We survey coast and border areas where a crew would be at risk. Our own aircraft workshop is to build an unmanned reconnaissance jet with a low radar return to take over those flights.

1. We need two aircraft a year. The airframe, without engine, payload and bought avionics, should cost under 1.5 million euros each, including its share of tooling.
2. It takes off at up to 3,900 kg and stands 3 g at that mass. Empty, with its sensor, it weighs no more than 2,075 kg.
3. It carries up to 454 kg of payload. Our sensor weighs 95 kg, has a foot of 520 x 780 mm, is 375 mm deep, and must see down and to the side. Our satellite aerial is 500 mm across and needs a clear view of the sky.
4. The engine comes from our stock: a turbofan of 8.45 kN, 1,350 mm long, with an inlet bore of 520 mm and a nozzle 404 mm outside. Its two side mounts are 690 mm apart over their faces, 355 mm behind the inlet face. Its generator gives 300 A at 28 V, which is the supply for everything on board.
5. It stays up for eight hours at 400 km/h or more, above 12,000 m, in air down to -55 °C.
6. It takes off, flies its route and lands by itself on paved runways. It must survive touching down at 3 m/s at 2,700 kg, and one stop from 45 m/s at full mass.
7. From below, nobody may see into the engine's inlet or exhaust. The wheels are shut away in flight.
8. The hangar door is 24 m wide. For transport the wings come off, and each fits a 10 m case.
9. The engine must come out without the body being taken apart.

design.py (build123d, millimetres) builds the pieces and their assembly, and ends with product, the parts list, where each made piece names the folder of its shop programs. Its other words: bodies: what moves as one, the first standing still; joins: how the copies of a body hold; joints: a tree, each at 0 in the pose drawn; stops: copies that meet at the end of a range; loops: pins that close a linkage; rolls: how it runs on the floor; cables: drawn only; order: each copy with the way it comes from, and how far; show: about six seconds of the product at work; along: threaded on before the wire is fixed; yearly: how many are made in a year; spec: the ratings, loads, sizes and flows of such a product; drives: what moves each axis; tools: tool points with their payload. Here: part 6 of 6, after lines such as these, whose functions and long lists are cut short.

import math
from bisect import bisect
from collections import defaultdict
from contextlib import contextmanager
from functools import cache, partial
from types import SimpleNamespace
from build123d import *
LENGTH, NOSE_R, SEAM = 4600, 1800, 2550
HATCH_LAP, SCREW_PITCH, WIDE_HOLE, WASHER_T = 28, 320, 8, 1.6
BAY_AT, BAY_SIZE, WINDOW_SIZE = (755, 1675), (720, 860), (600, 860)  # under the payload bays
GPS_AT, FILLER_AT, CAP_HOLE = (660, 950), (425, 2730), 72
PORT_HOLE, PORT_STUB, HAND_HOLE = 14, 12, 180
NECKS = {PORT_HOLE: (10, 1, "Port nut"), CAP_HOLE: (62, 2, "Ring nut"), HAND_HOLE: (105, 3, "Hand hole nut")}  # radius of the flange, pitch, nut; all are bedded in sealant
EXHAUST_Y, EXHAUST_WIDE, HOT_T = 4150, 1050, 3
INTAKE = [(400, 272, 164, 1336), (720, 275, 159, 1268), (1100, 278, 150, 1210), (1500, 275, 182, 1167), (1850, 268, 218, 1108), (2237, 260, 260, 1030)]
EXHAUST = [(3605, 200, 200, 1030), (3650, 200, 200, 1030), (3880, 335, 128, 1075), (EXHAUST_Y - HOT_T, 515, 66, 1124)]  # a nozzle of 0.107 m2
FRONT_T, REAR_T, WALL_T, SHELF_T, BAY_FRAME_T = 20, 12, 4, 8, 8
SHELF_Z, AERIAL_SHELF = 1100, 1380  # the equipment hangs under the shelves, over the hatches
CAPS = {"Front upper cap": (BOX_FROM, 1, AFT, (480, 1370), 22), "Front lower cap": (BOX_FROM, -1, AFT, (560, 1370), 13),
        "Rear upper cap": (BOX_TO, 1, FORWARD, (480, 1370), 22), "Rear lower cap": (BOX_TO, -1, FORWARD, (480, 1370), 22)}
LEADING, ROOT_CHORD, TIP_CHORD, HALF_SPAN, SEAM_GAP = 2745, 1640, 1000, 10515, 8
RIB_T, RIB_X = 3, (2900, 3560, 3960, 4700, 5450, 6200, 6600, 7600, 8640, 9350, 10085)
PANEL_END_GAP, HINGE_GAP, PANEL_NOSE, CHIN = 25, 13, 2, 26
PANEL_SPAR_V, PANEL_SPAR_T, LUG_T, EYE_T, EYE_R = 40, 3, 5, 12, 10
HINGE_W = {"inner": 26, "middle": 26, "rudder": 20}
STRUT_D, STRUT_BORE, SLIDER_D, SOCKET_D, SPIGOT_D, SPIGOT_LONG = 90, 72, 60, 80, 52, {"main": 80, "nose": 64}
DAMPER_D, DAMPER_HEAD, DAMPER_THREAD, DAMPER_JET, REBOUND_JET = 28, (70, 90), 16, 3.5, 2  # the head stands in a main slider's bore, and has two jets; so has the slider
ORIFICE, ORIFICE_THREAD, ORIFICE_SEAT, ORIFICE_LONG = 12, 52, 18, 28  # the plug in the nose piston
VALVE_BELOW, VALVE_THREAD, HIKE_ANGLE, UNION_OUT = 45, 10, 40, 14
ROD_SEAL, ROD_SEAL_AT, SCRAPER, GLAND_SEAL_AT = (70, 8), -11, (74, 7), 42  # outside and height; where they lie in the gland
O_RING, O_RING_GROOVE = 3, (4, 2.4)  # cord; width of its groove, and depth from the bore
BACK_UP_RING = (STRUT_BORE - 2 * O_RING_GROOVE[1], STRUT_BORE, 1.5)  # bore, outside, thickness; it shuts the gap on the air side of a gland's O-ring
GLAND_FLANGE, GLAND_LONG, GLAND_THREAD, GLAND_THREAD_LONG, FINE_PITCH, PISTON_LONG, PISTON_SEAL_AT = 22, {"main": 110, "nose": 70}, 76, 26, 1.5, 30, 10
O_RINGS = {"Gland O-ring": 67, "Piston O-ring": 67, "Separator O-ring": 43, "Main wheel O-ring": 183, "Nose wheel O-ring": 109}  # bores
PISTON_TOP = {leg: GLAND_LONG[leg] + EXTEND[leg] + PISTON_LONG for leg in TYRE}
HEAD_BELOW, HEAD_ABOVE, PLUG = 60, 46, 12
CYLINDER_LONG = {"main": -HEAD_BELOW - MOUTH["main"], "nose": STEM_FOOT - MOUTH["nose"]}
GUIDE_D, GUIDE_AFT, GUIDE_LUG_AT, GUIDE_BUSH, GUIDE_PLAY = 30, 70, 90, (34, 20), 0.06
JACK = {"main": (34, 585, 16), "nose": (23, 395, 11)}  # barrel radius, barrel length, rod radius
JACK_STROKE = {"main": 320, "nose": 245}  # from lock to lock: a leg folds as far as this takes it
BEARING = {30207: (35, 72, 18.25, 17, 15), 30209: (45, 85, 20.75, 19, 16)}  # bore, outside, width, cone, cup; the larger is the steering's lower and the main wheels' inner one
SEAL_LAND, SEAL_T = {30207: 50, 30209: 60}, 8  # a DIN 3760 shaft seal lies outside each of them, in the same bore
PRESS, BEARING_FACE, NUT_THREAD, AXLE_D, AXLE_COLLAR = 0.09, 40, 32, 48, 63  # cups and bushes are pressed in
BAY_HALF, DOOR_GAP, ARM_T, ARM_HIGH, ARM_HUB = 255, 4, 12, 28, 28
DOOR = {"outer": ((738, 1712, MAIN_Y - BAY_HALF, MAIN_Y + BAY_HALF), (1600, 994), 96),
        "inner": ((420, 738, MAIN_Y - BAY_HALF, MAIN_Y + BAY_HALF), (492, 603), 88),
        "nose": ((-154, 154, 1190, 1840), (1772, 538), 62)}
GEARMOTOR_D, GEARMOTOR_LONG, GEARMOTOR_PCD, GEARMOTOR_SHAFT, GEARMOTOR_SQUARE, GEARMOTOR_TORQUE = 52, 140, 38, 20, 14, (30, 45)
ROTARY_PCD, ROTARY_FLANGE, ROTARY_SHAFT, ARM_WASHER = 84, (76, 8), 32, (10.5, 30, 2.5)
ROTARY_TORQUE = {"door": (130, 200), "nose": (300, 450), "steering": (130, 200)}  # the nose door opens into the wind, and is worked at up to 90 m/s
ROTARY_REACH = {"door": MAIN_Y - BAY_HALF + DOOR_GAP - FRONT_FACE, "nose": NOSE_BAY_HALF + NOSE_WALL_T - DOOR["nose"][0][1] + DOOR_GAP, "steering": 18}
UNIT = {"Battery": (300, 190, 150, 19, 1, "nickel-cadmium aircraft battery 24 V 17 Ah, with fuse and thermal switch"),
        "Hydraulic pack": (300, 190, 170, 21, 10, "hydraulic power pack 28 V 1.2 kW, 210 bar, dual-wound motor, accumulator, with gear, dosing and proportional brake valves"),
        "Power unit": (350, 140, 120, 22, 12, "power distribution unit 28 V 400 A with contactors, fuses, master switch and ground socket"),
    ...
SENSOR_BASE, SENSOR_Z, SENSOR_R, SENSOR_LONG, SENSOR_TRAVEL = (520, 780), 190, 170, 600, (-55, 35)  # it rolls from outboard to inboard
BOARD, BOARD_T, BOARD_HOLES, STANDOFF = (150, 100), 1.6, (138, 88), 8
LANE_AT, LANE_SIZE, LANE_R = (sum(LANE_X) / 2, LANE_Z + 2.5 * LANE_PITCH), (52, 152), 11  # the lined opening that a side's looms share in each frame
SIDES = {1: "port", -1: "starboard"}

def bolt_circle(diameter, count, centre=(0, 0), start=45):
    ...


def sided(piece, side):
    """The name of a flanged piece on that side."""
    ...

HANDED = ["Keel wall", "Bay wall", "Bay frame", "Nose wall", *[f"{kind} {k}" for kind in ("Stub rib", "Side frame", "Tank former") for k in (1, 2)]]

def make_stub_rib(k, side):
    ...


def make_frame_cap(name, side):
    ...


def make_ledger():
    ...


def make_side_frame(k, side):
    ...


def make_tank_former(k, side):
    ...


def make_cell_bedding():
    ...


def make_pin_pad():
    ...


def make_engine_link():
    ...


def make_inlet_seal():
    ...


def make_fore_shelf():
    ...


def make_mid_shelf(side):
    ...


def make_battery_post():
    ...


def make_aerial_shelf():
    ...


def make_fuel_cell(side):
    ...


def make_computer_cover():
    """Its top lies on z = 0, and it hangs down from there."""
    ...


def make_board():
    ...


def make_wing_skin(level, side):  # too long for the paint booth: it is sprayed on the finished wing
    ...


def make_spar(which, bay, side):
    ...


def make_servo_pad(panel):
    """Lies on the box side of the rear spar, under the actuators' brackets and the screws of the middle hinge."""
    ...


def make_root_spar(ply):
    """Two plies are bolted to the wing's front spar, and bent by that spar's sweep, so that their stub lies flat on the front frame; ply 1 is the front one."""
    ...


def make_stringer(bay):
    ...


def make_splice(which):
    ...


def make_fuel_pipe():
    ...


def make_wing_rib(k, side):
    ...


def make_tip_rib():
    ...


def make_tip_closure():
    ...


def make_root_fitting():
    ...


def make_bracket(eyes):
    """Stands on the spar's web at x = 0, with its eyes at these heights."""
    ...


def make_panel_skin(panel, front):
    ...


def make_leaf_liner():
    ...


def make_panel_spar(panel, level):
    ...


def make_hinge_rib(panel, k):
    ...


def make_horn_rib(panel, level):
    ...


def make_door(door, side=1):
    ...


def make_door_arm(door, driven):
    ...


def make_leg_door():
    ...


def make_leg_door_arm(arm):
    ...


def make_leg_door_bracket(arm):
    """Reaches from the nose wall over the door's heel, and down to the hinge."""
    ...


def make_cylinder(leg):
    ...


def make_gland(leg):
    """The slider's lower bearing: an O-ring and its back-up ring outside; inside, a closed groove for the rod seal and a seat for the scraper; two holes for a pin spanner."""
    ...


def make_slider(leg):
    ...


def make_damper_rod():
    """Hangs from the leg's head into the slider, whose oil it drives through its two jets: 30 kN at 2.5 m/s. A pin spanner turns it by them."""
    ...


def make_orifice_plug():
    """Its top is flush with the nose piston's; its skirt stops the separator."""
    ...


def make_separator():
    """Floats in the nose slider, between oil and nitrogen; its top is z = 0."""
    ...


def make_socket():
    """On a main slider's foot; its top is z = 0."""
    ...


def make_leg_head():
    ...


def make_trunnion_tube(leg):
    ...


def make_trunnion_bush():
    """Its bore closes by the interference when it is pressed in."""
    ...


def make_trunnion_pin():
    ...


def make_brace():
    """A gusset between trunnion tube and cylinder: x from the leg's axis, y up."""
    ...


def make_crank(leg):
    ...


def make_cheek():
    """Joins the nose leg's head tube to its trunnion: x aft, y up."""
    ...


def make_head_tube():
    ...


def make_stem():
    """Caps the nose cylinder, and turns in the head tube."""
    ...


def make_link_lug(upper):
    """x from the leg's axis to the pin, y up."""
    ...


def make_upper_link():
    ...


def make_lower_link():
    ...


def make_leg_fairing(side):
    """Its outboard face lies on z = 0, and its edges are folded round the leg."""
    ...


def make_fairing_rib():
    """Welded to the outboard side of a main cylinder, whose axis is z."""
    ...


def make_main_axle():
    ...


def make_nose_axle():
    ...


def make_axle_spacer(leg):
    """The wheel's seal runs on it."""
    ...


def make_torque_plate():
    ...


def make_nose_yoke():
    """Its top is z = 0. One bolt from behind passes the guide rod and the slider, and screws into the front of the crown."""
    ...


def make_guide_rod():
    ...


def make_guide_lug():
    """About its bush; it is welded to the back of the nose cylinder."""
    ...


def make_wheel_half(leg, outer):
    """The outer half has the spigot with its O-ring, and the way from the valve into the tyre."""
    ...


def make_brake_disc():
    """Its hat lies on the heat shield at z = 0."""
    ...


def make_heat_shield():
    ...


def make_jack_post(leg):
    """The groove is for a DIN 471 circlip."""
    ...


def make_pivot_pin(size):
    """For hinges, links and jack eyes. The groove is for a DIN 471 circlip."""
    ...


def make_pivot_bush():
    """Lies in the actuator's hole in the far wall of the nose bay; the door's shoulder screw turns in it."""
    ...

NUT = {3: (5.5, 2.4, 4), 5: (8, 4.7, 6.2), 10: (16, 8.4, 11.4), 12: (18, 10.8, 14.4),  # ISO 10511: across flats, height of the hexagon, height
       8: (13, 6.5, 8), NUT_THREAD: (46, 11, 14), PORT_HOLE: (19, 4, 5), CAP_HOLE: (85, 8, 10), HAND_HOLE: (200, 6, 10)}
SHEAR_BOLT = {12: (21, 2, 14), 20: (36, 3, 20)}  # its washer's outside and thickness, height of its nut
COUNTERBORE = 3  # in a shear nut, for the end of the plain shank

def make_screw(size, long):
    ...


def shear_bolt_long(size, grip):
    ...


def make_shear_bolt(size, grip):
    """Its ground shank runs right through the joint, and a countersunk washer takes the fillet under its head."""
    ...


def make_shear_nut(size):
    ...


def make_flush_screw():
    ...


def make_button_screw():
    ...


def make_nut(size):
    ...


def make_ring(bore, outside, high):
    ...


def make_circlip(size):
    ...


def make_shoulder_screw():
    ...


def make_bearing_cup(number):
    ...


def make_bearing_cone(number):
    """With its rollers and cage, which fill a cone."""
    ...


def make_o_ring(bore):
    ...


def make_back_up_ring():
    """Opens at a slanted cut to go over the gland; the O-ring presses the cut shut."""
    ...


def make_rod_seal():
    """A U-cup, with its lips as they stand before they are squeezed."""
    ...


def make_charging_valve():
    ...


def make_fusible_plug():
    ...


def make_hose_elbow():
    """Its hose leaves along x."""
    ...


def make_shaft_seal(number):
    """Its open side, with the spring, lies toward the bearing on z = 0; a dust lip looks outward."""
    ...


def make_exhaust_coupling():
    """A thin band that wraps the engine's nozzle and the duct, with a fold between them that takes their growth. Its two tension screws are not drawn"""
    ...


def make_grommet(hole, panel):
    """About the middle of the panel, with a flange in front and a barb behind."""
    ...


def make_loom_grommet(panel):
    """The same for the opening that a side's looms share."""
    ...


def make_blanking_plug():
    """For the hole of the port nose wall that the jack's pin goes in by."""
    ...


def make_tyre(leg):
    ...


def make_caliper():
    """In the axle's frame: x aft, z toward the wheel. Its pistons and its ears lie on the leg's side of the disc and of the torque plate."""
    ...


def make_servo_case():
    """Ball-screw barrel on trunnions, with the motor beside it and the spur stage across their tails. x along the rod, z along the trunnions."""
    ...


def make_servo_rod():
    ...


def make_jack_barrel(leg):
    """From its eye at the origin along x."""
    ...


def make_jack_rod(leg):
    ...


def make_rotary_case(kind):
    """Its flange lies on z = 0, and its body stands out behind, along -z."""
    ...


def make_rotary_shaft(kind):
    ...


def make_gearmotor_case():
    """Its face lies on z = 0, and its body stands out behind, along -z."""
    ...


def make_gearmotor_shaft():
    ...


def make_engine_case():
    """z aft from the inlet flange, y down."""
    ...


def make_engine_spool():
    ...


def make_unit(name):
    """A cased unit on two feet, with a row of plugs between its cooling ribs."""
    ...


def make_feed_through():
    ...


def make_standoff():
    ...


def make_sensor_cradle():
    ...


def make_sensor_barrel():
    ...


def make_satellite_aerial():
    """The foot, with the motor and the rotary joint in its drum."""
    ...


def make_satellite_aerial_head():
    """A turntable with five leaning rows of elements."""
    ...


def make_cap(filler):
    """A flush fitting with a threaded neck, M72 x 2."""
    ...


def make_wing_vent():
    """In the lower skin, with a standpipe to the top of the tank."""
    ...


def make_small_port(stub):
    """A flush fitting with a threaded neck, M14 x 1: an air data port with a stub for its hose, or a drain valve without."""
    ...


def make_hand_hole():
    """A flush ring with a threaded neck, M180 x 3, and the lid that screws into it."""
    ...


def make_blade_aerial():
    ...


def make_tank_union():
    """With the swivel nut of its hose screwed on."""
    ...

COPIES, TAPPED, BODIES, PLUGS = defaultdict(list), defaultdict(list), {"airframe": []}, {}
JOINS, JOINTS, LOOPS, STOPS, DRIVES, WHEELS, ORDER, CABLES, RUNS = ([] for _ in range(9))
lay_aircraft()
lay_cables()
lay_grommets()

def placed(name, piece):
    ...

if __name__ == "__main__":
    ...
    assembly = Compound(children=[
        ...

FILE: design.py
        *placed("Starboard rear upper cap", make_frame_cap("Rear upper cap", -1)),  # Starboard rear upper cap
        *placed("Rear lower cap", make_frame_cap("Rear lower cap", 1)),  # Rear lower cap
        *placed("Starboard rear lower cap", make_frame_cap("Rear lower cap", -1)),  # Starboard rear lower cap
        *placed("Shelf ledger", make_ledger()),  # Shelf ledger
        *placed("Fore shelf", make_fore_shelf()),  # Fore shelf
        *placed("Aerial shelf", make_aerial_shelf()),  # Aerial shelf
        *placed("Pin pad", make_pin_pad()),  # Pin pad
        *placed("Sensor shelf", make_mid_shelf(1)),  # Sensor shelf
        *placed("Avionics shelf", make_mid_shelf(-1)),  # Avionics shelf
        *placed("Stub rib 1", make_stub_rib(0, 1)),  # Stub rib 1
        *placed("Starboard stub rib 1", make_stub_rib(0, -1)),  # Starboard stub rib 1
        *placed("Stub rib 2", make_stub_rib(1, 1)),  # Stub rib 2
        *placed("Starboard stub rib 2", make_stub_rib(1, -1)),  # Starboard stub rib 2
        *placed("Side frame 1", make_side_frame(0, 1)),  # Side frame 1
        *placed("Starboard side frame 1", make_side_frame(0, -1)),  # Starboard side frame 1
        *placed("Side frame 2", make_side_frame(1, 1)),  # Side frame 2
        *placed("Starboard side frame 2", make_side_frame(1, -1)),  # Starboard side frame 2
        *placed("Tank former 1", make_tank_former(0, 1)),  # Tank former 1
        *placed("Starboard tank former 1", make_tank_former(0, -1)),  # Starboard tank former 1
        *placed("Tank former 2", make_tank_former(1, 1)),  # Tank former 2
        *placed("Starboard tank former 2", make_tank_former(1, -1)),  # Starboard tank former 2
        *placed("Engine link", make_engine_link()),  # Engine link
        *placed("Inlet seal", make_inlet_seal()),  # Inlet seal
        *placed("Port fuel cell", make_fuel_cell(1)),  # Port fuel cell
        *placed("Starboard fuel cell", make_fuel_cell(-1)),  # Starboard fuel cell
        *placed("Computer cover", make_computer_cover()),  # Computer cover
        *placed("Flight control board", make_board()),  # Flight control board
        *placed("Gear control board", make_board()),  # Gear control board
        *placed("Port upper wing skin", make_wing_skin(1, 1)),  # Port upper wing skin
        *placed("Port lower wing skin", make_wing_skin(-1, 1)),  # Port lower wing skin
        *placed("Port inner front spar", make_spar("front", 0, 1)),  # Port inner front spar
        *placed("Port outer front spar", make_spar("front", 1, 1)),  # Port outer front spar
        *placed("Port inner rear spar", make_spar("rear", 0, 1)),  # Port inner rear spar
        *placed("Port outer rear spar", make_spar("rear", 1, 1)),  # Port outer rear spar
        *placed("Starboard upper wing skin", make_wing_skin(1, -1)),  # Starboard upper wing skin
        *placed("Starboard lower wing skin", make_wing_skin(-1, -1)),  # Starboard lower wing skin
        *placed("Starboard inner front spar", make_spar("front", 0, -1)),  # Starboard inner front spar
        *placed("Starboard outer front spar", make_spar("front", 1, -1)),  # Starboard outer front spar
        *placed("Starboard inner rear spar", make_spar("rear", 0, -1)),  # Starboard inner rear spar
        *placed("Starboard outer rear spar", make_spar("rear", 1, -1)),  # Starboard outer rear spar
        *placed("Front splice", make_splice("front")),  # Front splice
        *placed("Rear splice", make_splice("rear")),  # Rear splice
        *placed("Root fitting", make_root_fitting()),  # Root fitting
        *placed("Root spar", make_root_spar(0)),  # Root spar
        *placed("Root spar doubler", make_root_spar(1)),  # Root spar doubler
        *placed("Stringer 1", make_stringer(0)),  # Stringer 1
        *placed("Stringer 2", make_stringer(1)),  # Stringer 2
        *placed("Inner servo pad", make_servo_pad("inner")),  # Inner servo pad
        *placed("Middle servo pad", make_servo_pad("middle")),  # Middle servo pad
        *placed("Rudder servo pad", make_servo_pad("rudder")),  # Rudder servo pad
        *placed("Fuel pipe", make_fuel_pipe()),  # Fuel pipe
        *placed("Battery post", make_battery_post()),  # Battery post
        *placed("Wing rib 1", make_wing_rib(0, 1)),  # Wing rib 1
        *placed("Starboard wing rib 1", make_wing_rib(0, -1)),  # Starboard wing rib 1
        *placed("Wing rib 2", make_wing_rib(1, 1)),  # Wing rib 2
        *placed("Starboard wing rib 2", make_wing_rib(1, -1)),  # Starboard wing rib 2
        *placed("Wing rib 3", make_wing_rib(2, 1)),  # Wing rib 3
        *placed("Starboard wing rib 3", make_wing_rib(2, -1)),  # Starboard wing rib 3
        *placed("Wing rib 4", make_wing_rib(3, 1)),  # Wing rib 4
        *placed("Starboard wing rib 4", make_wing_rib(3, -1)),  # Starboard wing rib 4
        *placed("Wing rib 5", make_wing_rib(4, 1)),  # Wing rib 5
        *placed("Starboard wing rib 5", make_wing_rib(4, -1)),  # Starboard wing rib 5
        *placed("Wing rib 6", make_wing_rib(5, 1)),  # Wing rib 6
        *placed("Starboard wing rib 6", make_wing_rib(5, -1)),  # Starboard wing rib 6
        *placed("Wing rib 7", make_wing_rib(6, 1)),  # Wing rib 7
        *placed("Starboard wing rib 7", make_wing_rib(6, -1)),  # Starboard wing rib 7
        *placed("Wing rib 8", make_wing_rib(7, 1)),  # Wing rib 8
        *placed("Starboard wing rib 8", make_wing_rib(7, -1)),  # Starboard wing rib 8
        *placed("Wing rib 9", make_wing_rib(8, 1)),  # Wing rib 9
        *placed("Starboard wing rib 9", make_wing_rib(8, -1)),  # Starboard wing rib 9
        *placed("Wing rib 10", make_wing_rib(9, 1)),  # Wing rib 10
        *placed("Starboard wing rib 10", make_wing_rib(9, -1)),  # Starboard wing rib 10
        *placed("Wing rib 11", make_wing_rib(10, 1)),  # Wing rib 11
        *placed("Starboard wing rib 11", make_wing_rib(10, -1)),  # Starboard wing rib 11
        *placed("Tip rib", make_tip_rib()),  # Tip rib
        *placed("Tip closure", make_tip_closure()),  # Tip closure
        *placed("Elevon bracket", make_bracket((HINGE_W["inner"],))),  # Elevon bracket
        *placed("Rudder bracket", make_bracket((-HINGE_W["rudder"], HINGE_W["rudder"]))),  # Rudder bracket
        *placed("Servo bracket", make_bracket((0,))),  # Servo bracket
        *placed("Inner upper skin", make_panel_skin("inner", PANEL_NOSE)),  # Inner upper skin
        *placed("Inner lower skin", make_panel_skin("inner", CHIN)),  # Inner lower skin
        *placed("Inner panel spar", make_panel_spar("inner", 1)),  # Inner panel spar
        *placed("Inner horn rib", make_horn_rib("inner", 1)),  # Inner horn rib
        *placed("Middle upper skin", make_panel_skin("middle", PANEL_NOSE)),  # Middle upper skin
        *placed("Middle lower skin", make_panel_skin("middle", CHIN)),  # Middle lower skin
        *placed("Middle panel spar", make_panel_spar("middle", 1)),  # Middle panel spar
        *placed("Middle horn rib", make_horn_rib("middle", 1)),  # Middle horn rib
        *placed("Rudder skin", make_panel_skin("rudder", PANEL_NOSE)),  # Rudder skin
        *placed("Rudder liner", make_leaf_liner()),  # Rudder liner
        *placed("Rudder upper panel spar", make_panel_spar("rudder", 1)),  # Rudder upper panel spar
        *placed("Rudder upper horn rib", make_horn_rib("rudder", 1)),  # Rudder upper horn rib
        *placed("Rudder lower panel spar", make_panel_spar("rudder", -1)),  # Rudder lower panel spar
        *placed("Rudder lower horn rib", make_horn_rib("rudder", -1)),  # Rudder lower horn rib
        *placed("Inner hinge rib 1", make_hinge_rib("inner", 0)),  # Inner hinge rib 1
        *placed("Inner hinge rib 2", make_hinge_rib("inner", 1)),  # Inner hinge rib 2
        *placed("Inner hinge rib 3", make_hinge_rib("inner", 2)),  # Inner hinge rib 3
        *placed("Middle hinge rib 1", make_hinge_rib("middle", 0)),  # Middle hinge rib 1
        *placed("Middle hinge rib 2", make_hinge_rib("middle", 1)),  # Middle hinge rib 2
        *placed("Middle hinge rib 3", make_hinge_rib("middle", 2)),  # Middle hinge rib 3
        *placed("Rudder hinge rib 1", make_hinge_rib("rudder", 0)),  # Rudder hinge rib 1
        *placed("Rudder hinge rib 2", make_hinge_rib("rudder", 1)),  # Rudder hinge rib 2
        *placed("Rudder hinge rib 3", make_hinge_rib("rudder", 2)),  # Rudder hinge rib 3
        *placed("Port outer door", make_door("outer", 1)),  # Port outer door
        *placed("Port inner door", make_door("inner", 1)),  # Port inner door
        *placed("Starboard outer door", make_door("outer", -1)),  # Starboard outer door
        *placed("Starboard inner door", make_door("inner", -1)),  # Starboard inner door
        *placed("Nose door", make_door("nose")),  # Nose door
        *placed("Outer door driven arm", make_door_arm("outer", True)),  # Outer door driven arm
        *placed("Outer door idle arm", make_door_arm("outer", False)),  # Outer door idle arm
        *placed("Inner door driven arm", make_door_arm("inner", True)),  # Inner door driven arm
        *placed("Inner door idle arm", make_door_arm("inner", False)),  # Inner door idle arm
        *placed("Nose door driven arm", make_door_arm("nose", True)),  # Nose door driven arm
        *placed("Nose door idle arm", make_door_arm("nose", False)),  # Nose door idle arm
        *placed("Leg door", make_leg_door()),  # Leg door
        *placed("Leg door driven arm", make_leg_door_arm("driven")),  # Leg door driven arm
        *placed("Leg door idle arm", make_leg_door_arm("idle")),  # Leg door idle arm
        *placed("Leg door driven bracket", make_leg_door_bracket("driven")),  # Leg door driven bracket
        *placed("Leg door idle bracket", make_leg_door_bracket("idle")),  # Leg door idle bracket
        *placed("Main cylinder", make_cylinder("main")),  # Main cylinder
        *placed("Main socket", make_socket()),  # Main socket
        *placed("Main trunnion tube", make_trunnion_tube("main")),  # Main trunnion tube
        *placed("Main crank", make_crank("main")),  # Main crank
        *placed("Main jack post", make_jack_post("main")),  # Main jack post
        *placed("Main slider", make_slider("main")),  # Main slider
        *placed("Main outer wheel half", make_wheel_half("main", True)),  # Main outer wheel half
        *placed("Main inner wheel half", make_wheel_half("main", False)),  # Main inner wheel half
        *placed("Main upper lug", make_link_lug(True)),  # Main upper lug
        *placed("Main upper link", make_upper_link()),  # Main upper link
        *placed("Main lower lug", make_link_lug(False)),  # Main lower lug
        *placed("Main lower link", make_lower_link()),  # Main lower link
        *placed("Nose cylinder", make_cylinder("nose")),  # Nose cylinder
        *placed("Nose trunnion tube", make_trunnion_tube("nose")),  # Nose trunnion tube
        *placed("Nose crank", make_crank("nose")),  # Nose crank
        *placed("Nose jack post", make_jack_post("nose")),  # Nose jack post
        *placed("Nose slider", make_slider("nose")),  # Nose slider
        *placed("Nose outer wheel half", make_wheel_half("nose", True)),  # Nose outer wheel half
        *placed("Nose inner wheel half", make_wheel_half("nose", False)),  # Nose inner wheel half
        *placed("Pivot pin 10", make_pivot_pin(10)),  # Pivot pin 10
        *placed("Pivot pin 20", make_pivot_pin(20)),  # Pivot pin 20
        *placed("Leg head", make_leg_head()),  # Leg head
        *placed("Cheek", make_cheek()),  # Cheek
        *placed("Head tube", make_head_tube()),  # Head tube
        *placed("Main axle", make_main_axle()),  # Main axle
        *placed("Torque plate", make_torque_plate()),  # Torque plate
        *placed("Nose yoke", make_nose_yoke()),  # Nose yoke
        *placed("Guide rod", make_guide_rod()),  # Guide rod
        *placed("Guide lug", make_guide_lug()),  # Guide lug
        *placed("Port leg fairing", make_leg_fairing(1)),  # Port leg fairing
        *placed("Starboard leg fairing", make_leg_fairing(-1)),  # Starboard leg fairing
        *placed("Fairing rib", make_fairing_rib()),  # Fairing rib
        *placed("Nose axle", make_nose_axle()),  # Nose axle
        *placed("Axle spacer", make_axle_spacer("nose")),  # Axle spacer
        *placed("Main axle spacer", make_axle_spacer("main")),  # Main axle spacer
        *placed("Trunnion pin", make_trunnion_pin()),  # Trunnion pin
        *placed("Gland", make_gland("main")),  # Gland
        *placed("Nose gland", make_gland("nose")),  # Nose gland
        *placed("Damper rod", make_damper_rod()),  # Damper rod
        *placed("Orifice plug", make_orifice_plug()),  # Orifice plug
        *placed("Separator", make_separator()),  # Separator
        *placed("Trunnion bush", make_trunnion_bush()),  # Trunnion bush
        *placed("Pivot bush", make_pivot_bush()),  # Pivot bush
        *placed("Brake disc", make_brake_disc()),  # Brake disc
        *placed("Heat shield", make_heat_shield()),  # Heat shield
        *placed("Leg brace", make_brace()),  # Leg brace
        *placed("Steering stem", make_stem()),  # Steering stem
        *placed("Engine case", make_engine_case()),  # Engine case
        *placed("Engine spool", make_engine_spool()),  # Engine spool
        *placed("Servo case", make_servo_case()),  # Servo case
        *placed("Servo rod", make_servo_rod()),  # Servo rod
        *placed("Rotary actuator case", make_rotary_case("door")),  # Rotary actuator case
        *placed("Nose door actuator case", make_rotary_case("nose")),  # Nose door actuator case
        *placed("Rotary actuator door shaft", make_rotary_shaft("door")),  # Rotary actuator door shaft
        *placed("Rotary actuator nose shaft", make_rotary_shaft("nose")),  # Rotary actuator nose shaft
        *placed("Rotary actuator steering shaft", make_rotary_shaft("steering")),  # Rotary actuator steering shaft
        *placed("Leg door actuator case", make_gearmotor_case()),  # Leg door actuator case
        *placed("Leg door actuator shaft", make_gearmotor_shaft()),  # Leg door actuator shaft
        *placed("Main jack barrel", make_jack_barrel("main")),  # Main jack barrel
        *placed("Main jack rod", make_jack_rod("main")),  # Main jack rod
        *placed("Main tyre", make_tyre("main")),  # Main tyre
        *placed("Nose jack barrel", make_jack_barrel("nose")),  # Nose jack barrel
        *placed("Nose jack rod", make_jack_rod("nose")),  # Nose jack rod
        *placed("Nose tyre", make_tyre("nose")),  # Nose tyre
        *placed("Brake caliper", make_caliper()),  # Brake caliper
        *placed("Bearing cup 30207", make_bearing_cup(30207)),  # Bearing cup 30207
        *placed("Bearing cone 30207", make_bearing_cone(30207)),  # Bearing cone 30207
        *placed("Bearing cup 30209", make_bearing_cup(30209)),  # Bearing cup 30209
        *placed("Bearing cone 30209", make_bearing_cone(30209)),  # Bearing cone 30209
        *placed("Shaft seal 50", make_shaft_seal(30207)),  # Shaft seal 50
        *placed("Shaft seal 60", make_shaft_seal(30209)),  # Shaft seal 60
        *placed("Gland O-ring", make_o_ring(O_RINGS["Gland O-ring"])),  # Gland O-ring
        *placed("Back-up ring", make_back_up_ring()),  # Back-up ring
        *placed("Piston O-ring", make_o_ring(O_RINGS["Piston O-ring"])),  # Piston O-ring
        *placed("Separator O-ring", make_o_ring(O_RINGS["Separator O-ring"])),  # Separator O-ring
        *placed("Main wheel O-ring", make_o_ring(O_RINGS["Main wheel O-ring"])),  # Main wheel O-ring
        *placed("Nose wheel O-ring", make_o_ring(O_RINGS["Nose wheel O-ring"])),  # Nose wheel O-ring
        *placed("Charging valve", make_charging_valve()),  # Charging valve
        *placed("Fusible plug", make_fusible_plug()),  # Fusible plug
        *placed("Hose elbow", make_hose_elbow()),  # Hose elbow
        *placed("Exhaust coupling", make_exhaust_coupling()),  # Exhaust coupling
        *placed("Cell bedding", make_cell_bedding()),  # Cell bedding
        *placed("Blanking plug", make_blanking_plug()),  # Blanking plug
        *placed("Grommet 20x4", make_grommet(20, 4)),  # Grommet 20x4
        *placed("Grommet 20x8", make_grommet(20, 8)),  # Grommet 20x8
        *placed("Grommet 20x12", make_grommet(20, 12)),  # Grommet 20x12
        *placed("Grommet 20x20", make_grommet(20, 20)),  # Grommet 20x20
        *placed("Grommet 28x4", make_grommet(28, 4)),  # Grommet 28x4
        *placed("Grommet 28x8", make_grommet(28, 8)),  # Grommet 28x8
        *placed("Grommet 28x12", make_grommet(28, 12)),  # Grommet 28x12
        *placed("Grommet 28x20", make_grommet(28, 20)),  # Grommet 28x20
        *placed("Loom grommet 4", make_loom_grommet(4)),  # Loom grommet 4
        *placed("Loom grommet 12", make_loom_grommet(12)),  # Loom grommet 12
        *placed("Loom grommet 20", make_loom_grommet(20)),  # Loom grommet 20
        *placed("Wing vent", make_wing_vent()),  # Wing vent
        *placed("Hand hole", make_hand_hole()),  # Hand hole
        *placed("Drain valve", make_small_port(0)),  # Drain valve
        *placed("Air data port", make_small_port(PORT_STUB)),  # Air data port
        *placed("Rod seal", make_rod_seal()),  # Rod seal
        *placed("Scraper", make_ring(SLIDER_D - 0.6, *SCRAPER)),  # Scraper
        *placed("Hinge bush", make_ring(10, 12, EYE_T)),  # Hinge bush
        *placed("Guide bush", make_ring(GUIDE_D, *GUIDE_BUSH)),  # Guide bush
        *placed("Heavy washer M4", make_ring(4.3, 12, WASHER_T)),  # Heavy washer M4
        *placed("Large washer M10", make_ring(*ARM_WASHER)),  # Large washer M10
        *placed("Circlip 25", make_circlip(25)),  # Circlip 25
        *placed("Circlip 30", make_circlip(30)),  # Circlip 30
        *placed("Circlip 10", make_circlip(10)),  # Circlip 10
        *placed("Circlip 20", make_circlip(20)),  # Circlip 20
        *placed("Axle nut", make_nut(NUT_THREAD)),  # Axle nut
        *placed("Ring nut", make_nut(CAP_HOLE)),  # Ring nut
        *placed("Port nut", make_nut(PORT_HOLE)),  # Port nut
        *placed("Hand hole nut", make_nut(HAND_HOLE)),  # Hand hole nut
        *placed("Battery", make_unit("Battery")),  # Battery
        *placed("Hydraulic pack", make_unit("Hydraulic pack")),  # Hydraulic pack
        *placed("Power unit", make_unit("Power unit")),  # Power unit
        *placed("Payload processor", make_unit("Payload processor")),  # Payload processor
        *placed("Data link", make_unit("Data link")),  # Data link
        *placed("Cooler", make_unit("Cooler")),  # Cooler
        *placed("Navigator", make_unit("Navigator")),  # Navigator
        *placed("Boost pump", make_unit("Boost pump")),  # Boost pump
        *placed("Wing plug", make_unit("Wing plug")),  # Wing plug
        *placed("Sensor cradle", make_sensor_cradle()),  # Sensor cradle
        *placed("Sensor barrel", make_sensor_barrel()),  # Sensor barrel
        *placed("Satellite aerial", make_satellite_aerial()),  # Satellite aerial
        *placed("Satellite aerial head", make_satellite_aerial_head()),  # Satellite aerial head
        *placed("GPS aerial", make_cap(False)),  # GPS aerial
        *placed("Radar aerial", make_cap(False)),  # Radar aerial
        *placed("Filler cap", make_cap(True)),  # Filler cap
        *placed("Blade aerial", make_blade_aerial()),  # Blade aerial
        *placed("Tank union", make_tank_union()),  # Tank union
        *placed("Feed-through", make_feed_through()),  # Feed-through
        *placed("Standoff", make_standoff()),  # Standoff
        *placed("Shoulder screw", make_shoulder_screw()),  # Shoulder screw
        *placed("Button screw", make_button_screw()),  # Button screw
        *placed("Flush screw", make_flush_screw()),  # Flush screw
        *placed("Deck screw", make_flush_screw()),  # Deck screw
        *placed("Screw M3x6", make_screw(3, 6)),  # Screw M3x6
        *placed("Screw M3x10", make_screw(3, 10)),  # Screw M3x10
        *placed("Screw M5x10", make_screw(5, 10)),  # Screw M5x10
        *placed("Screw M5x12", make_screw(5, 12)),  # Screw M5x12
        *placed("Screw M5x16", make_screw(5, 16)),  # Screw M5x16
        *placed("Screw M5x20", make_screw(5, 20)),  # Screw M5x20
        *placed("Screw M5x75", make_screw(5, 75)),  # Screw M5x75
        *placed("Screw M6x16", make_screw(6, 16)),  # Screw M6x16
        *placed("Screw M6x20", make_screw(6, 20)),  # Screw M6x20
        *placed("Screw M6x25", make_screw(6, 25)),  # Screw M6x25
        *placed("Screw M6x30", make_screw(6, 30)),  # Screw M6x30
        *placed("Screw M6x35", make_screw(6, 35)),  # Screw M6x35
        *placed("Screw M8x16", make_screw(8, 16)),  # Screw M8x16
        *placed("Screw M8x110", make_screw(8, 110)),  # Screw M8x110
        *placed("Screw M8x120", make_screw(8, 120)),  # Screw M8x120
        *placed("Screw M10x20", make_screw(10, 20)),  # Screw M10x20
        *placed("Screw M10x30", make_screw(10, 30)),  # Screw M10x30
        *placed("Screw M10x40", make_screw(10, 40)),  # Screw M10x40
        *placed("Screw M12x35", make_screw(12, 35)),  # Screw M12x35
        *placed("Screw M12x100", make_screw(12, 100)),  # Screw M12x100
        *placed("Screw M12x140", make_screw(12, 140)),  # Screw M12x140
        *placed("Shear bolt M12x8", make_shear_bolt(12, 8)),  # Shear bolt M12x8
        *placed("Shear bolt M12x18", make_shear_bolt(12, 18)),  # Shear bolt M12x18
        *placed("Shear bolt M12x36", make_shear_bolt(12, 36)),  # Shear bolt M12x36
        *placed("Shear bolt M20x32", make_shear_bolt(20, 32)),  # Shear bolt M20x32
        *placed("Shear bolt M20x40", make_shear_bolt(20, 40)),  # Shear bolt M20x40
        *placed("Shear bolt M20x52", make_shear_bolt(20, 52)),  # Shear bolt M20x52
        *placed("Nut M3", make_nut(3)),  # Nut M3
        *placed("Nut M5", make_nut(5)),  # Nut M5
        *placed("Nut M8", make_nut(8)),  # Nut M8
        *placed("Nut M10", make_nut(10)),  # Nut M10
        *placed("Nut M12", make_nut(12)),  # Nut M12
        *placed("Shear nut M12", make_shear_nut(12)),  # Shear nut M12
        *placed("Shear nut M20", make_shear_nut(20)),  # Shear nut M20
    ])


def thread(male, d, pitch, start, end):
    return {"male": male, "d": d, "pitch": pitch, "from": list(start), "to": list(end)}


def bought(name, material, finish, grams, *threads, **more):
    return {"bought": name, "material": material, "finish": finish, "grams": grams, **({"threads": list(threads)} if threads else {}), **more}


ENGINE = "turbofan FJ44-1A, 8.45 kN, with fuel control, and starter motor and generator 28 V 300 A"
SERVO = "ball screw flight control actuator 28 V 600 W, 8 kN, 80 stroke, with brake, two position sensors and driver"
ROTARY = {kind: f"geared rotary actuator 28 V {180 if kind == 'nose' else 120} W, {peak} N m, with brake, two position sensors and driver" for kind, (_, peak) in ROTARY_TORQUE.items()}
GEARMOTOR = f"geared rotary actuator 28 V 50 W, {GEARMOTOR_TORQUE[1]} N m, with brake, two position sensors and driver"
SENSOR = "electro-optical reconnaissance sensor 28 V 400 W on a roll gimbal with servo motor, brake and encoder"
AERIAL = "Ku-band satellite aerial 500, turned by a servo motor with encoder and steered by phase in elevation, with transceiver 28 V 150 W"
JACKS = {leg: f"hydraulic cylinder {bore} x {2 * JACK[leg][2]} x {JACK_STROKE[leg]}, 210 bar, with locks for {lock} kN at both ends, and lock switches"
         for leg, bore, lock in (("main", 45, 120), ("nose", 32, 65))}
NECK_THREAD = {hole: thread(True, hole, NECKS[hole][1], (0, 0, 0), (0, 0, -long)) for hole, long in ((PORT_HOLE, 16), (CAP_HOLE, 22), (HAND_HOLE, 20))}
VALVE = thread(True, VALVE_THREAD, 1, (0, 0, 0), (0, 0, -8))
BOUGHT = {
    "Engine case": bought(ENGINE, "titanium grade 2", "stainless steel", 165000),
    "Engine spool": bought(ENGINE, "titanium grade 2", "blackened steel", 45000),
    "Servo case": bought(SERVO, "aluminium 6061-T6", "black paint", 6200),
    "Servo rod": bought(SERVO, "alloy steel 42CrMo4", "chrome", 450),
    "Rotary actuator case": bought(ROTARY["door"], "aluminium 6061-T6", "black paint", 1500),
    "Nose door actuator case": bought(ROTARY["nose"], "aluminium 6061-T6", "black paint", 2100),
    **{f"Rotary actuator {kind} shaft": bought(ROTARY[kind], "alloy steel 42CrMo4", "steel", 850,
                                               *[thread(False, 10, 1.5, (0, 0, reach + ARM_T - 0.2), (0, 0, reach + ARM_T - 22))] * (kind != "steering"))
       for kind, reach in ROTARY_REACH.items()},
    "Leg door actuator case": bought(GEARMOTOR, "aluminium 6061-T6", "black paint", 1150, *[thread(False, 5, 0.8, (x, y, 0), (x, y, -12)) for x, y in bolt_circle(GEARMOTOR_PCD, 4)]),
    "Leg door actuator shaft": bought(GEARMOTOR, "alloy steel 42CrMo4", "steel", 220),
    "Main jack barrel": bought(JACKS["main"], "alloy steel 42CrMo4", "white paint", 8800),
    "Main jack rod": bought(JACKS["main"], "alloy steel 42CrMo4", "chrome", 3700),
    "Nose jack barrel": bought(JACKS["nose"], "alloy steel 42CrMo4", "white paint", 3000),
    "Nose jack rod": bought(JACKS["nose"], "alloy steel 42CrMo4", "chrome", 1200),
    "Main tyre": bought("aircraft tyre 18 x 5.5, tubeless, 10 ply", "rubber", "black rubber", 6500),
    "Nose tyre": bought("high-pressure aircraft tyre 12 x 4.4-5, tubeless, 14 ply, for 13.8 kN", "rubber", "black rubber", 3000),
    "Brake caliper": bought("hydraulic brake caliper, 70 bar, with sintered pads and wheel speed sensor", "aluminium 7075-T6", "aluminium", 1900),
    **{f"Bearing {ring} {number}": bought("taper roller bearing {}, {} x {} x {}".format(number, *BEARING[number]), "bearing steel 100Cr6", "ground steel", grams)
       for number, weights in ((30207, (106, 214)), (30209, (158, 322))) for ring, grams in zip(("cup", "cone"), weights)},
    **{name: {"bought": f"ORING {bore}x{O_RING}"} for name, bore in O_RINGS.items()},
    "Back-up ring": bought("back-up ring {:g} x {:g} x {:g}, PTFE, scarf-cut".format(*BACK_UP_RING), "PTFE", "white plastic", 1.7, flexible=True),
    "Charging valve": bought("charging valve with core and cap, M10 x 1 taper, 350 bar", "stainless steel 304", "stainless steel", 18, VALVE),
    "Fusible plug": bought("fusible wheel plug, M10 x 1 taper, lets the air out at 180 C", "stainless steel 304", "stainless steel", 10, VALVE),
    "Hose elbow": bought("swivel elbow hose fitting, M10 x 1 taper, 350 bar", "stainless steel 304", "stainless steel", 34, VALVE),
    **{f"Shaft seal {land}": bought(f"rotary shaft seal DIN 3760 AS {land} x {BEARING[number][1]} x {SEAL_T}, FKM", "rubber", "black rubber", land // 2) for number, land in SEAL_LAND.items()},
    "Exhaust coupling": bought("wrap-around exhaust band clip 404 x 90 x 0.8, with bellows fold and two tension screws, 650 C", "stainless steel 304", "stainless steel", 1050, flexible=True),
    "Cell bedding": bought("polysulphide rubber, poured", "rubber", "grey rubber", 1050),
    "Blanking plug": bought("snap-in blanking plug for a 50 mm hole in an 8 mm wall", "rubber", "black rubber", 14, flexible=True),
    **{name: bought("split snap-in cable bush for a {} mm hole in a {} mm wall".format(*name.split()[1].split("x")), "rubber", "black rubber", 3, flexible=True) for name in COPIES
       if name.startswith("Grommet")},
    **{f"Loom grommet {panel}": bought("split snap-in cable bush for an opening {} x {} in a {} mm wall".format(*LANE_SIZE, panel), "rubber", "black rubber", 9 + panel, flexible=True)
       for panel in (WALL_T, REAR_T, FRONT_T)},
    "Rod seal": bought("hydraulic rod seal 60 x 70 x 8, polyurethane u-cup, 400 bar", "rubber", "blue rubber", 9),
    "Scraper": bought("rod scraper 60 x 74 x 7, polyurethane", "rubber", "black rubber", 12),
    "Hinge bush": bought("wrapped composite bush 10 x 12 x 12", "mild steel strip with sintered bronze and PTFE lining", "tin-plated steel", 3.11),
    "Guide bush": bought("wrapped composite bush 30 x 34 x 20", "mild steel strip with sintered bronze and PTFE lining", "tin-plated steel", 30),
    "Heavy washer M4": bought("heavy washer DIN 7349 M4, 12 x 1.6, zinc steel", "mild steel", "white paint", 1.24),
    "Large washer M10": bought("large or penny washer ISO7093 M10, 30 x 2.5, zinc steel", "mild steel", "zinc steel", 12.2),
    "Circlip 10": bought("shaft circlip DIN 471 10 x 1, groove 9.6 x 1.1", "spring steel", "blackened spring steel", 0.43),
    "Circlip 20": bought("shaft circlip DIN 471 20 x 1.2, groove 19 x 1.3", "spring steel", "blackened spring steel", 1.3),
    "Circlip 25": bought("shaft circlip DIN 471 25 x 1.2, groove 23.9 x 1.3", "spring steel", "blackened spring steel", 1.84),
    "Circlip 30": bought("shaft circlip DIN 471 30 x 1.5, groove 28.6 x 1.6", "spring steel", "blackened spring steel", 3.3),
    "Axle nut": bought("self-locking axle nut M32 x 1.5", "alloy steel 42CrMo4", "zinc steel", 105, thread(False, NUT_THREAD, FINE_PITCH, (0, 0, 0), (0, 0, NUT[NUT_THREAD][2]))),
    **{nut: bought(f"bulkhead nut M{hole} x {pitch}", "aluminium 6061-T6", "aluminium", grams, thread(False, hole, pitch, (0, 0, 0), (0, 0, NUT[hole][2])))
       for (hole, (_, pitch, nut)), grams in zip(NECKS.items(), (2, 55, 170))},
    **{name: bought(f"close-tolerance shear bolt M{size} x 1.5, plain shank {grip + 1}, 12.9, with countersunk washer", "alloy steel 12.9", "blackened steel",
                    round(0.0062 * size ** 2 * (shear_bolt_long(size, grip) + 2 * size)), thread(True, size, FINE_PITCH, (0, 0, -grip - 1), (0, 0, -shear_bolt_long(size, grip))))
       for name in COPIES if name.startswith("Shear bolt") for size, grip in [map(int, name.split("M")[1].split("x"))]},
    **{f"Shear nut M{size}": bought(f"all-metal self-locking nut M{size} x 1.5, counterbored, with captive washer", "alloy steel 42CrMo4", "zinc steel", grams,
                                    thread(False, size, FINE_PITCH, (0, 0, COUNTERBORE), (0, 0, SHEAR_BOLT[size][2]))) for size, grams in ((12, 19), (20, 77))},
    **{name: bought(sold_as, "aluminium 6061-T6", "dark grey paint", 1000 * kg) for name, (_, _, _, kg, _, sold_as) in UNIT.items()},
    "Sensor cradle": bought(SENSOR, "aluminium 6061-T6", "grey paint", 20000),
    "Sensor barrel": bought(SENSOR, "aluminium 6061-T6", "black paint", 75000),
    "Satellite aerial": bought(AERIAL, "aluminium 6061-T6", "grey paint", 7000),
    "Satellite aerial head": bought(AERIAL, "aluminium 6061-T6", "grey paint", 6000),
    "Radar aerial": bought("flush radar altimeter aerial, neck M72 x 2", "aluminium 6061-T6", "white paint", 300, NECK_THREAD[CAP_HOLE]),
    "Air data port": bought("flush pressure port with hose stub, neck M14 x 1", "stainless steel 304", "white paint", 22, NECK_THREAD[PORT_HOLE]),
    "Drain valve": bought("flush fuel drain valve, neck M14 x 1", "aluminium 6061-T6", "white paint", 8, NECK_THREAD[PORT_HOLE]),
    "Hand hole": bought("flush fuel-tight hand hole with screwed lid, neck M180 x 3", "aluminium 6061-T6", "white paint", 480, NECK_THREAD[HAND_HOLE]),
    "GPS aerial": bought("flush GPS aerial, neck M72 x 2", "aluminium 6061-T6", "white paint", 300, NECK_THREAD[CAP_HOLE]),
    "Filler cap": bought("flush fuelling coupling with vent valve and cap, neck M72 x 2", "aluminium 6061-T6", "white paint", 300, NECK_THREAD[CAP_HOLE]),
    "Wing vent": bought("flush fuel vent with standpipe and float valve, neck M72 x 2", "aluminium 6061-T6", "white paint", 330, NECK_THREAD[CAP_HOLE]),
    "Blade aerial": bought("UHF blade aerial, neck M72 x 2", "aluminium 6061-T6", "white paint", 1200, NECK_THREAD[CAP_HOLE]),
    "Tank union": bought("flanged tank union with swivel hose fitting, for hose 20 x 14", "aluminium 6061-T6", "aluminium", 45),

    "Feed-through": bought("feed-through block with five keyed circular sockets, 28 V 25 A", "aluminium 6061-T6", "black plastic", 150),
    "Standoff": bought("male-female hexagon standoff M3 x 8 + 6, 5.5 across flats, brass", "brass", "brass", 1.78, thread(True, 3, 0.5, (0, 0, -0.75), (0, 0, -6)),
                       thread(False, 3, 0.5, (0, 0, STANDOFF), (0, 0, 2))),
    "Shoulder screw": bought("shoulder screw 10 x 16, M8, ISO 7379, 12.9", "alloy steel 12.9", "blackened steel", 24.1, thread(True, 8, 1.25, (0, 0, -2.8), (0, 0, -13))),
    "Button screw": {"bought": "ISO7380 M4x12", "finish": "white paint"},
    "Flush screw": {"bought": "ISO10642 M4x10", "finish": "white paint"},
    "Deck screw": {"bought": "ISO10642 M4x10", "finish": "stainless steel"},
    **{name: {"bought": f"{standard} {name.split()[1]}"} for name in COPIES for kind, standard in (("Screw", "ISO4762"), ("Nut", "ISO10511")) if name.startswith(kind + " M")},
    "Nut M8": bought("all-metal self-locking nut ISO 7042 M8, class 10", "alloy steel 42CrMo4", "zinc steel", 5.4, thread(False, 8, 1.25, (0, 0, 0), (0, 0, NUT[8][2]))),
}
MADE = {  # material, finish
    ("aluminium 5052-H32", "white paint"): ["Upper shell", "Lower shell", "Front top panel", "Rear top panel", "Avionics hatch", "Engine hatch", "Port nose hatch",
        "Port spar hatch", "Port tail hatch", "Port inner wing hatch", "Port middle wing hatch", "Port outer wing hatch", "Starboard nose hatch", "Starboard spar hatch",
        "Starboard tail hatch", "Starboard inner wing hatch", "Starboard middle wing hatch", "Starboard outer wing hatch", "Port upper wing skin", "Port lower wing skin",
        "Starboard upper wing skin", "Starboard lower wing skin", "Port outer door", "Port inner door", "Starboard outer door", "Starboard inner door", "Nose door",
        "Leg door", "Port leg fairing", "Starboard leg fairing"],
    ("aluminium 6061-T6", "white paint"): ["Side rim", "Tail rim", "Tip rib", "Tip closure", "Inner upper skin", "Inner lower skin", "Middle upper skin", "Middle lower skin",
        "Rudder skin", "Rudder liner", "Outer door driven arm", "Outer door idle arm", "Inner door driven arm", "Inner door idle arm", "Nose door driven arm",
        "Nose door idle arm", "Main outer wheel half", "Main inner wheel half", "Nose outer wheel half", "Nose inner wheel half", "Leg door driven arm",
        "Leg door idle arm"],
    ("aluminium 7075-T6", "white paint"): ["Nose yoke"],
    ("PC", "white paint"): ["Round cover"],
    ("PC", "clear"): ["Sensor window"],
    ("aluminium 5052-H32", "dark grey paint"): ["Round doubler", "Panel doubler", "Vent doubler", "Sensor window doubler", "Avionics hatch doubler", "Engine hatch doubler",
        "Port nose hatch doubler", "Port spar hatch doubler", "Port tail hatch doubler", "Port inner wing hatch doubler", "Port middle wing hatch doubler",
        "Port outer wing hatch doubler", "Starboard nose hatch doubler", "Starboard spar hatch doubler", "Starboard tail hatch doubler", "Starboard inner wing hatch doubler",
        "Starboard middle wing hatch doubler", "Starboard outer wing hatch doubler", "Upper intake half", "Lower intake half", "Intake lip"],
    ("titanium grade 2", "titanium grade 2"): ["Upper exhaust half", "Lower exhaust half", "Exhaust deck", "Exhaust cheek", "Tail frame", "Firewall", "Engine link", "Heat shield"],
    ("aluminium 7075-T6", "grey paint"): ["Front frame", "Rear frame", "Frame tie"],
    ("aluminium 7075-T6", "grey anodised aluminium"): ["Damper rod", "Separator", "Orifice plug"],
    ("aluminium 6061-T6", "aluminium"): [*[sided(name, side) for name in (*HANDED, *CAPS, *[f"Wing rib {k + 1}" for k in range(len(RIB_X))]) for side in SIDES],
        "Nose bulkhead", "Fore shelf", "Aerial shelf", "Pin pad", "Sensor shelf", "Avionics shelf", "Shelf ledger", "Fuel pipe", "Battery post", "Inner panel spar",
        "Middle panel spar", "Rudder upper panel spar", "Rudder lower panel spar", "Nose front wall", "Nose frame", "Intake cradle 1", "Intake cradle 2", "Intake yoke 1",
        "Intake yoke 2", "Corner angle 100", "Corner angle 200", "Corner angle 600", "Stringer 1", "Stringer 2"],
    ("silicone", "red rubber"): ["Inlet seal"],
    ("PA6", "black plastic"): ["Port fuel cell", "Starboard fuel cell"],
    ("aluminium 5052-H32", "aluminium"): ["Computer cover"],
    ("FR4", "green plastic"): ["Flight control board", "Gear control board"],
    ("aluminium 6061-T6", "grey paint"): ["Port inner front spar", "Port outer front spar", "Port inner rear spar", "Port outer rear spar", "Starboard inner front spar",
        "Starboard outer front spar", "Starboard inner rear spar", "Starboard outer rear spar"],
    ("aluminium 7075-T6", "aluminium"): ["Front splice", "Rear splice", "Root fitting", "Root spar", "Elevon bracket", "Rudder bracket", "Servo bracket", "Inner horn rib",
        "Middle horn rib", "Rudder upper horn rib", "Rudder lower horn rib", "Inner hinge rib 1", "Inner hinge rib 2", "Inner hinge rib 3", "Middle hinge rib 1",
        "Middle hinge rib 2", "Middle hinge rib 3", "Rudder hinge rib 1", "Rudder hinge rib 2", "Rudder hinge rib 3", "Root spar doubler", "Inner servo pad",
        "Middle servo pad", "Rudder servo pad", "Leg door driven bracket", "Leg door idle bracket"],
    ("alloy steel 42CrMo4", "white paint"): ["Main cylinder", "Main socket", "Main trunnion tube", "Main crank", "Main upper lug", "Main lower lug", "Nose cylinder",
        "Nose trunnion tube", "Nose crank", "Guide lug", "Fairing rib", "Leg head", "Cheek", "Head tube", "Main axle", "Steering stem"],
    ("alloy steel 42CrMo4", "blackened steel"): ["Main jack post", "Main upper link", "Main lower link", "Nose jack post",
        "Pivot pin 10", "Pivot pin 20", "Nose axle", "Axle spacer", "Main axle spacer", "Trunnion pin"],
    ("alloy steel 42CrMo4", "chrome"): ["Main slider", "Nose slider", "Guide rod"],
    ("structural steel S355", "white paint"): ["Torque plate", "Leg brace"],
    ("phosphor bronze", "phosphor bronze"): ["Gland", "Nose gland", "Trunnion bush", "Pivot bush"],
    ("stainless steel 420", "stainless steel"): ["Brake disc"],
}
THREADS = {**{name: [thread(True, GLAND_THREAD, FINE_PITCH, (0, 0, 4), (0, 0, GLAND_THREAD_LONG - 2))] for name in ("Gland", "Nose gland")},
           "Damper rod": [thread(True, DAMPER_THREAD, FINE_PITCH, *[(0, 0, CYLINDER_LONG["main"] - PLUG + z) for z in (4, 19)])],
           "Leg head": [thread(False, DAMPER_THREAD, FINE_PITCH, *[(0, 0, z - HEAD_BELOW - PLUG) for z in (0, 22)])],
           "Orifice plug": [thread(True, ORIFICE_THREAD, FINE_PITCH, (0, 0, 0), (0, 0, -11))],
           "Nose slider": [thread(False, ORIFICE_THREAD, FINE_PITCH, *[(0, 0, PISTON_TOP["nose"] - z) for z in (2, 14)])],
           **{name: [thread(False, GLAND_THREAD, FINE_PITCH, (0, 0, 4), (0, 0, GLAND_THREAD_LONG))] for name in ("Main cylinder", "Nose cylinder")}}


def both(move):
    return {f"{hand} {name}": value for hand in SIDES.values() for name, value in move.items()}


def elevons(port, starboard):
    return {f"{hand} {panel} elevon": angle for hand, angle in zip(SIDES.values(), (port, starboard)) for panel in ("inner", "middle")}


product = {
    "name": "RQ-3A DarkStar reconnaissance drone",
    "yearly": 2,
    "pieces": {**{name: {"folder": name.lower().replace(" ", "_"), "material": material, "finish": finish, **({"threads": THREADS[name]} if name in THREADS else {})}
                  for (material, finish), names in MADE.items() for name in names}, **BOUGHT},
    "bodies": BODIES,
    "joins": JOINS,
    "joints": JOINTS,
    "stops": STOPS,
    "loops": LOOPS,
    "drives": DRIVES,
    "tools": [{"on": shelf, "at": [side * BAY_AT[0], BAY_AT[1], SHELF_Z], "payload_kg": 454 / 2} for side, shelf in ((1, "Sensor shelf-1"), (-1, "Avionics shelf-1"))],
    "rolls": {"along": [0, -1, 0], "wheels": WHEELS},
    # Supply: 28 V DC from the engine's starter-generator (300 A), with the 24 V battery and the ground socket behind it, all on the power unit.
    #   Its master switch and the stop command open the drives' contactor; the actuators' power-off brakes then hold, the fuel valves shut,
    #   and the pack's accumulator sets the wheel brakes, whose valves are open to it when they have no current.
    # Each cable is drawn as one loom: feed, return and, to the units, the two data buses. Battery, generator and wings have concentric leads, 2 x 35 mm2.
    # Rails, each fused in the power unit:
    #   each wing, 125 A: wing plug, then a breaker of 30 A and a cable to each of four actuators (21 A peak each, 84 A in all; driver, brake and sensors are in the case)
    #   each flight computer, 15 A: its board feeds the navigator (with GPS aerial, radar aerial and three air data ports), switches the boost pump (5 A),
    #     and works one of the two channels of the engine's fuel control
    #   each gear controller, 25 A: its board switches its own side's two door actuators (8.6 A on an outlet of 10 A), the nose actuators (door 6.4 A to port;
    #     leg door and steering, on one cable, 6.1 A to starboard), one of the two coils of the pack's gear valve (sprung to down) and of its nose strut valve (sprung to in),
    #     and its own side's brake valve, by that wheel's speed
    #   hydraulic pack, 60 A (43 A): twin hoses with the lock switches' wires to three jacks; two hoses to the nose strut; hoses with the speed sensors' wires to two brakes
    #   payload, 100 A (68 A): processor, then cooler, and the sensor with its gimbal drive
    #   data link, 35 A (23 A): blade aerial, and the satellite aerial with its motor and encoder
    "cables": CABLES,
    "order": ORDER,
    "show": [{"move": {"engine spool": 720, "nose steering": 15, **elevons(25, -25), "port upper leaf": 45, "port lower leaf": 45, "satellite aerial": 90}, "seconds": 1},
             {"move": {"engine spool": 1440, "nose steering": -15, **elevons(-25, 25), "port upper leaf": 0, "port lower leaf": 0, "starboard upper leaf": 45,
                       "starboard lower leaf": 45, "satellite aerial": 180}, "seconds": 1},
             {"move": {"engine spool": 2160, "nose steering": 0, **elevons(0, 0), **both({"upper leaf": 0, "lower leaf": 0, "inner door": DOOR["inner"][2]}),
                       "nose door": DOOR["nose"][2], "sensor": SENSOR_TRAVEL[0]}, "seconds": 1},
             {"move": {"engine spool": 2880, **both({"inner door": 0}), "nose door": 0, "sensor": SENSOR_TRAVEL[1]}, "seconds": 1},
             {"move": {"engine spool": 5400, "roll": 4000, **elevons(15, 15), "sensor": 0}, "seconds": 2}],
    "spec": {"grams": 2075000, "size": [2 * HALF_SPAN, LENGTH, None], "volts": 28,
             "loads": [{"in": "Main cylinder-1", "bar": 180}, {"in": "Nose cylinder-1", "bar": 80}],
             "flows": [{"of": "air", "bar": 0.5, "in": [0, INTAKE[3][0], INTAKE[3][3]], "out": [0, EXHAUST_Y - 30, EXHAUST[-1][3]], "bore": 60}]},
}
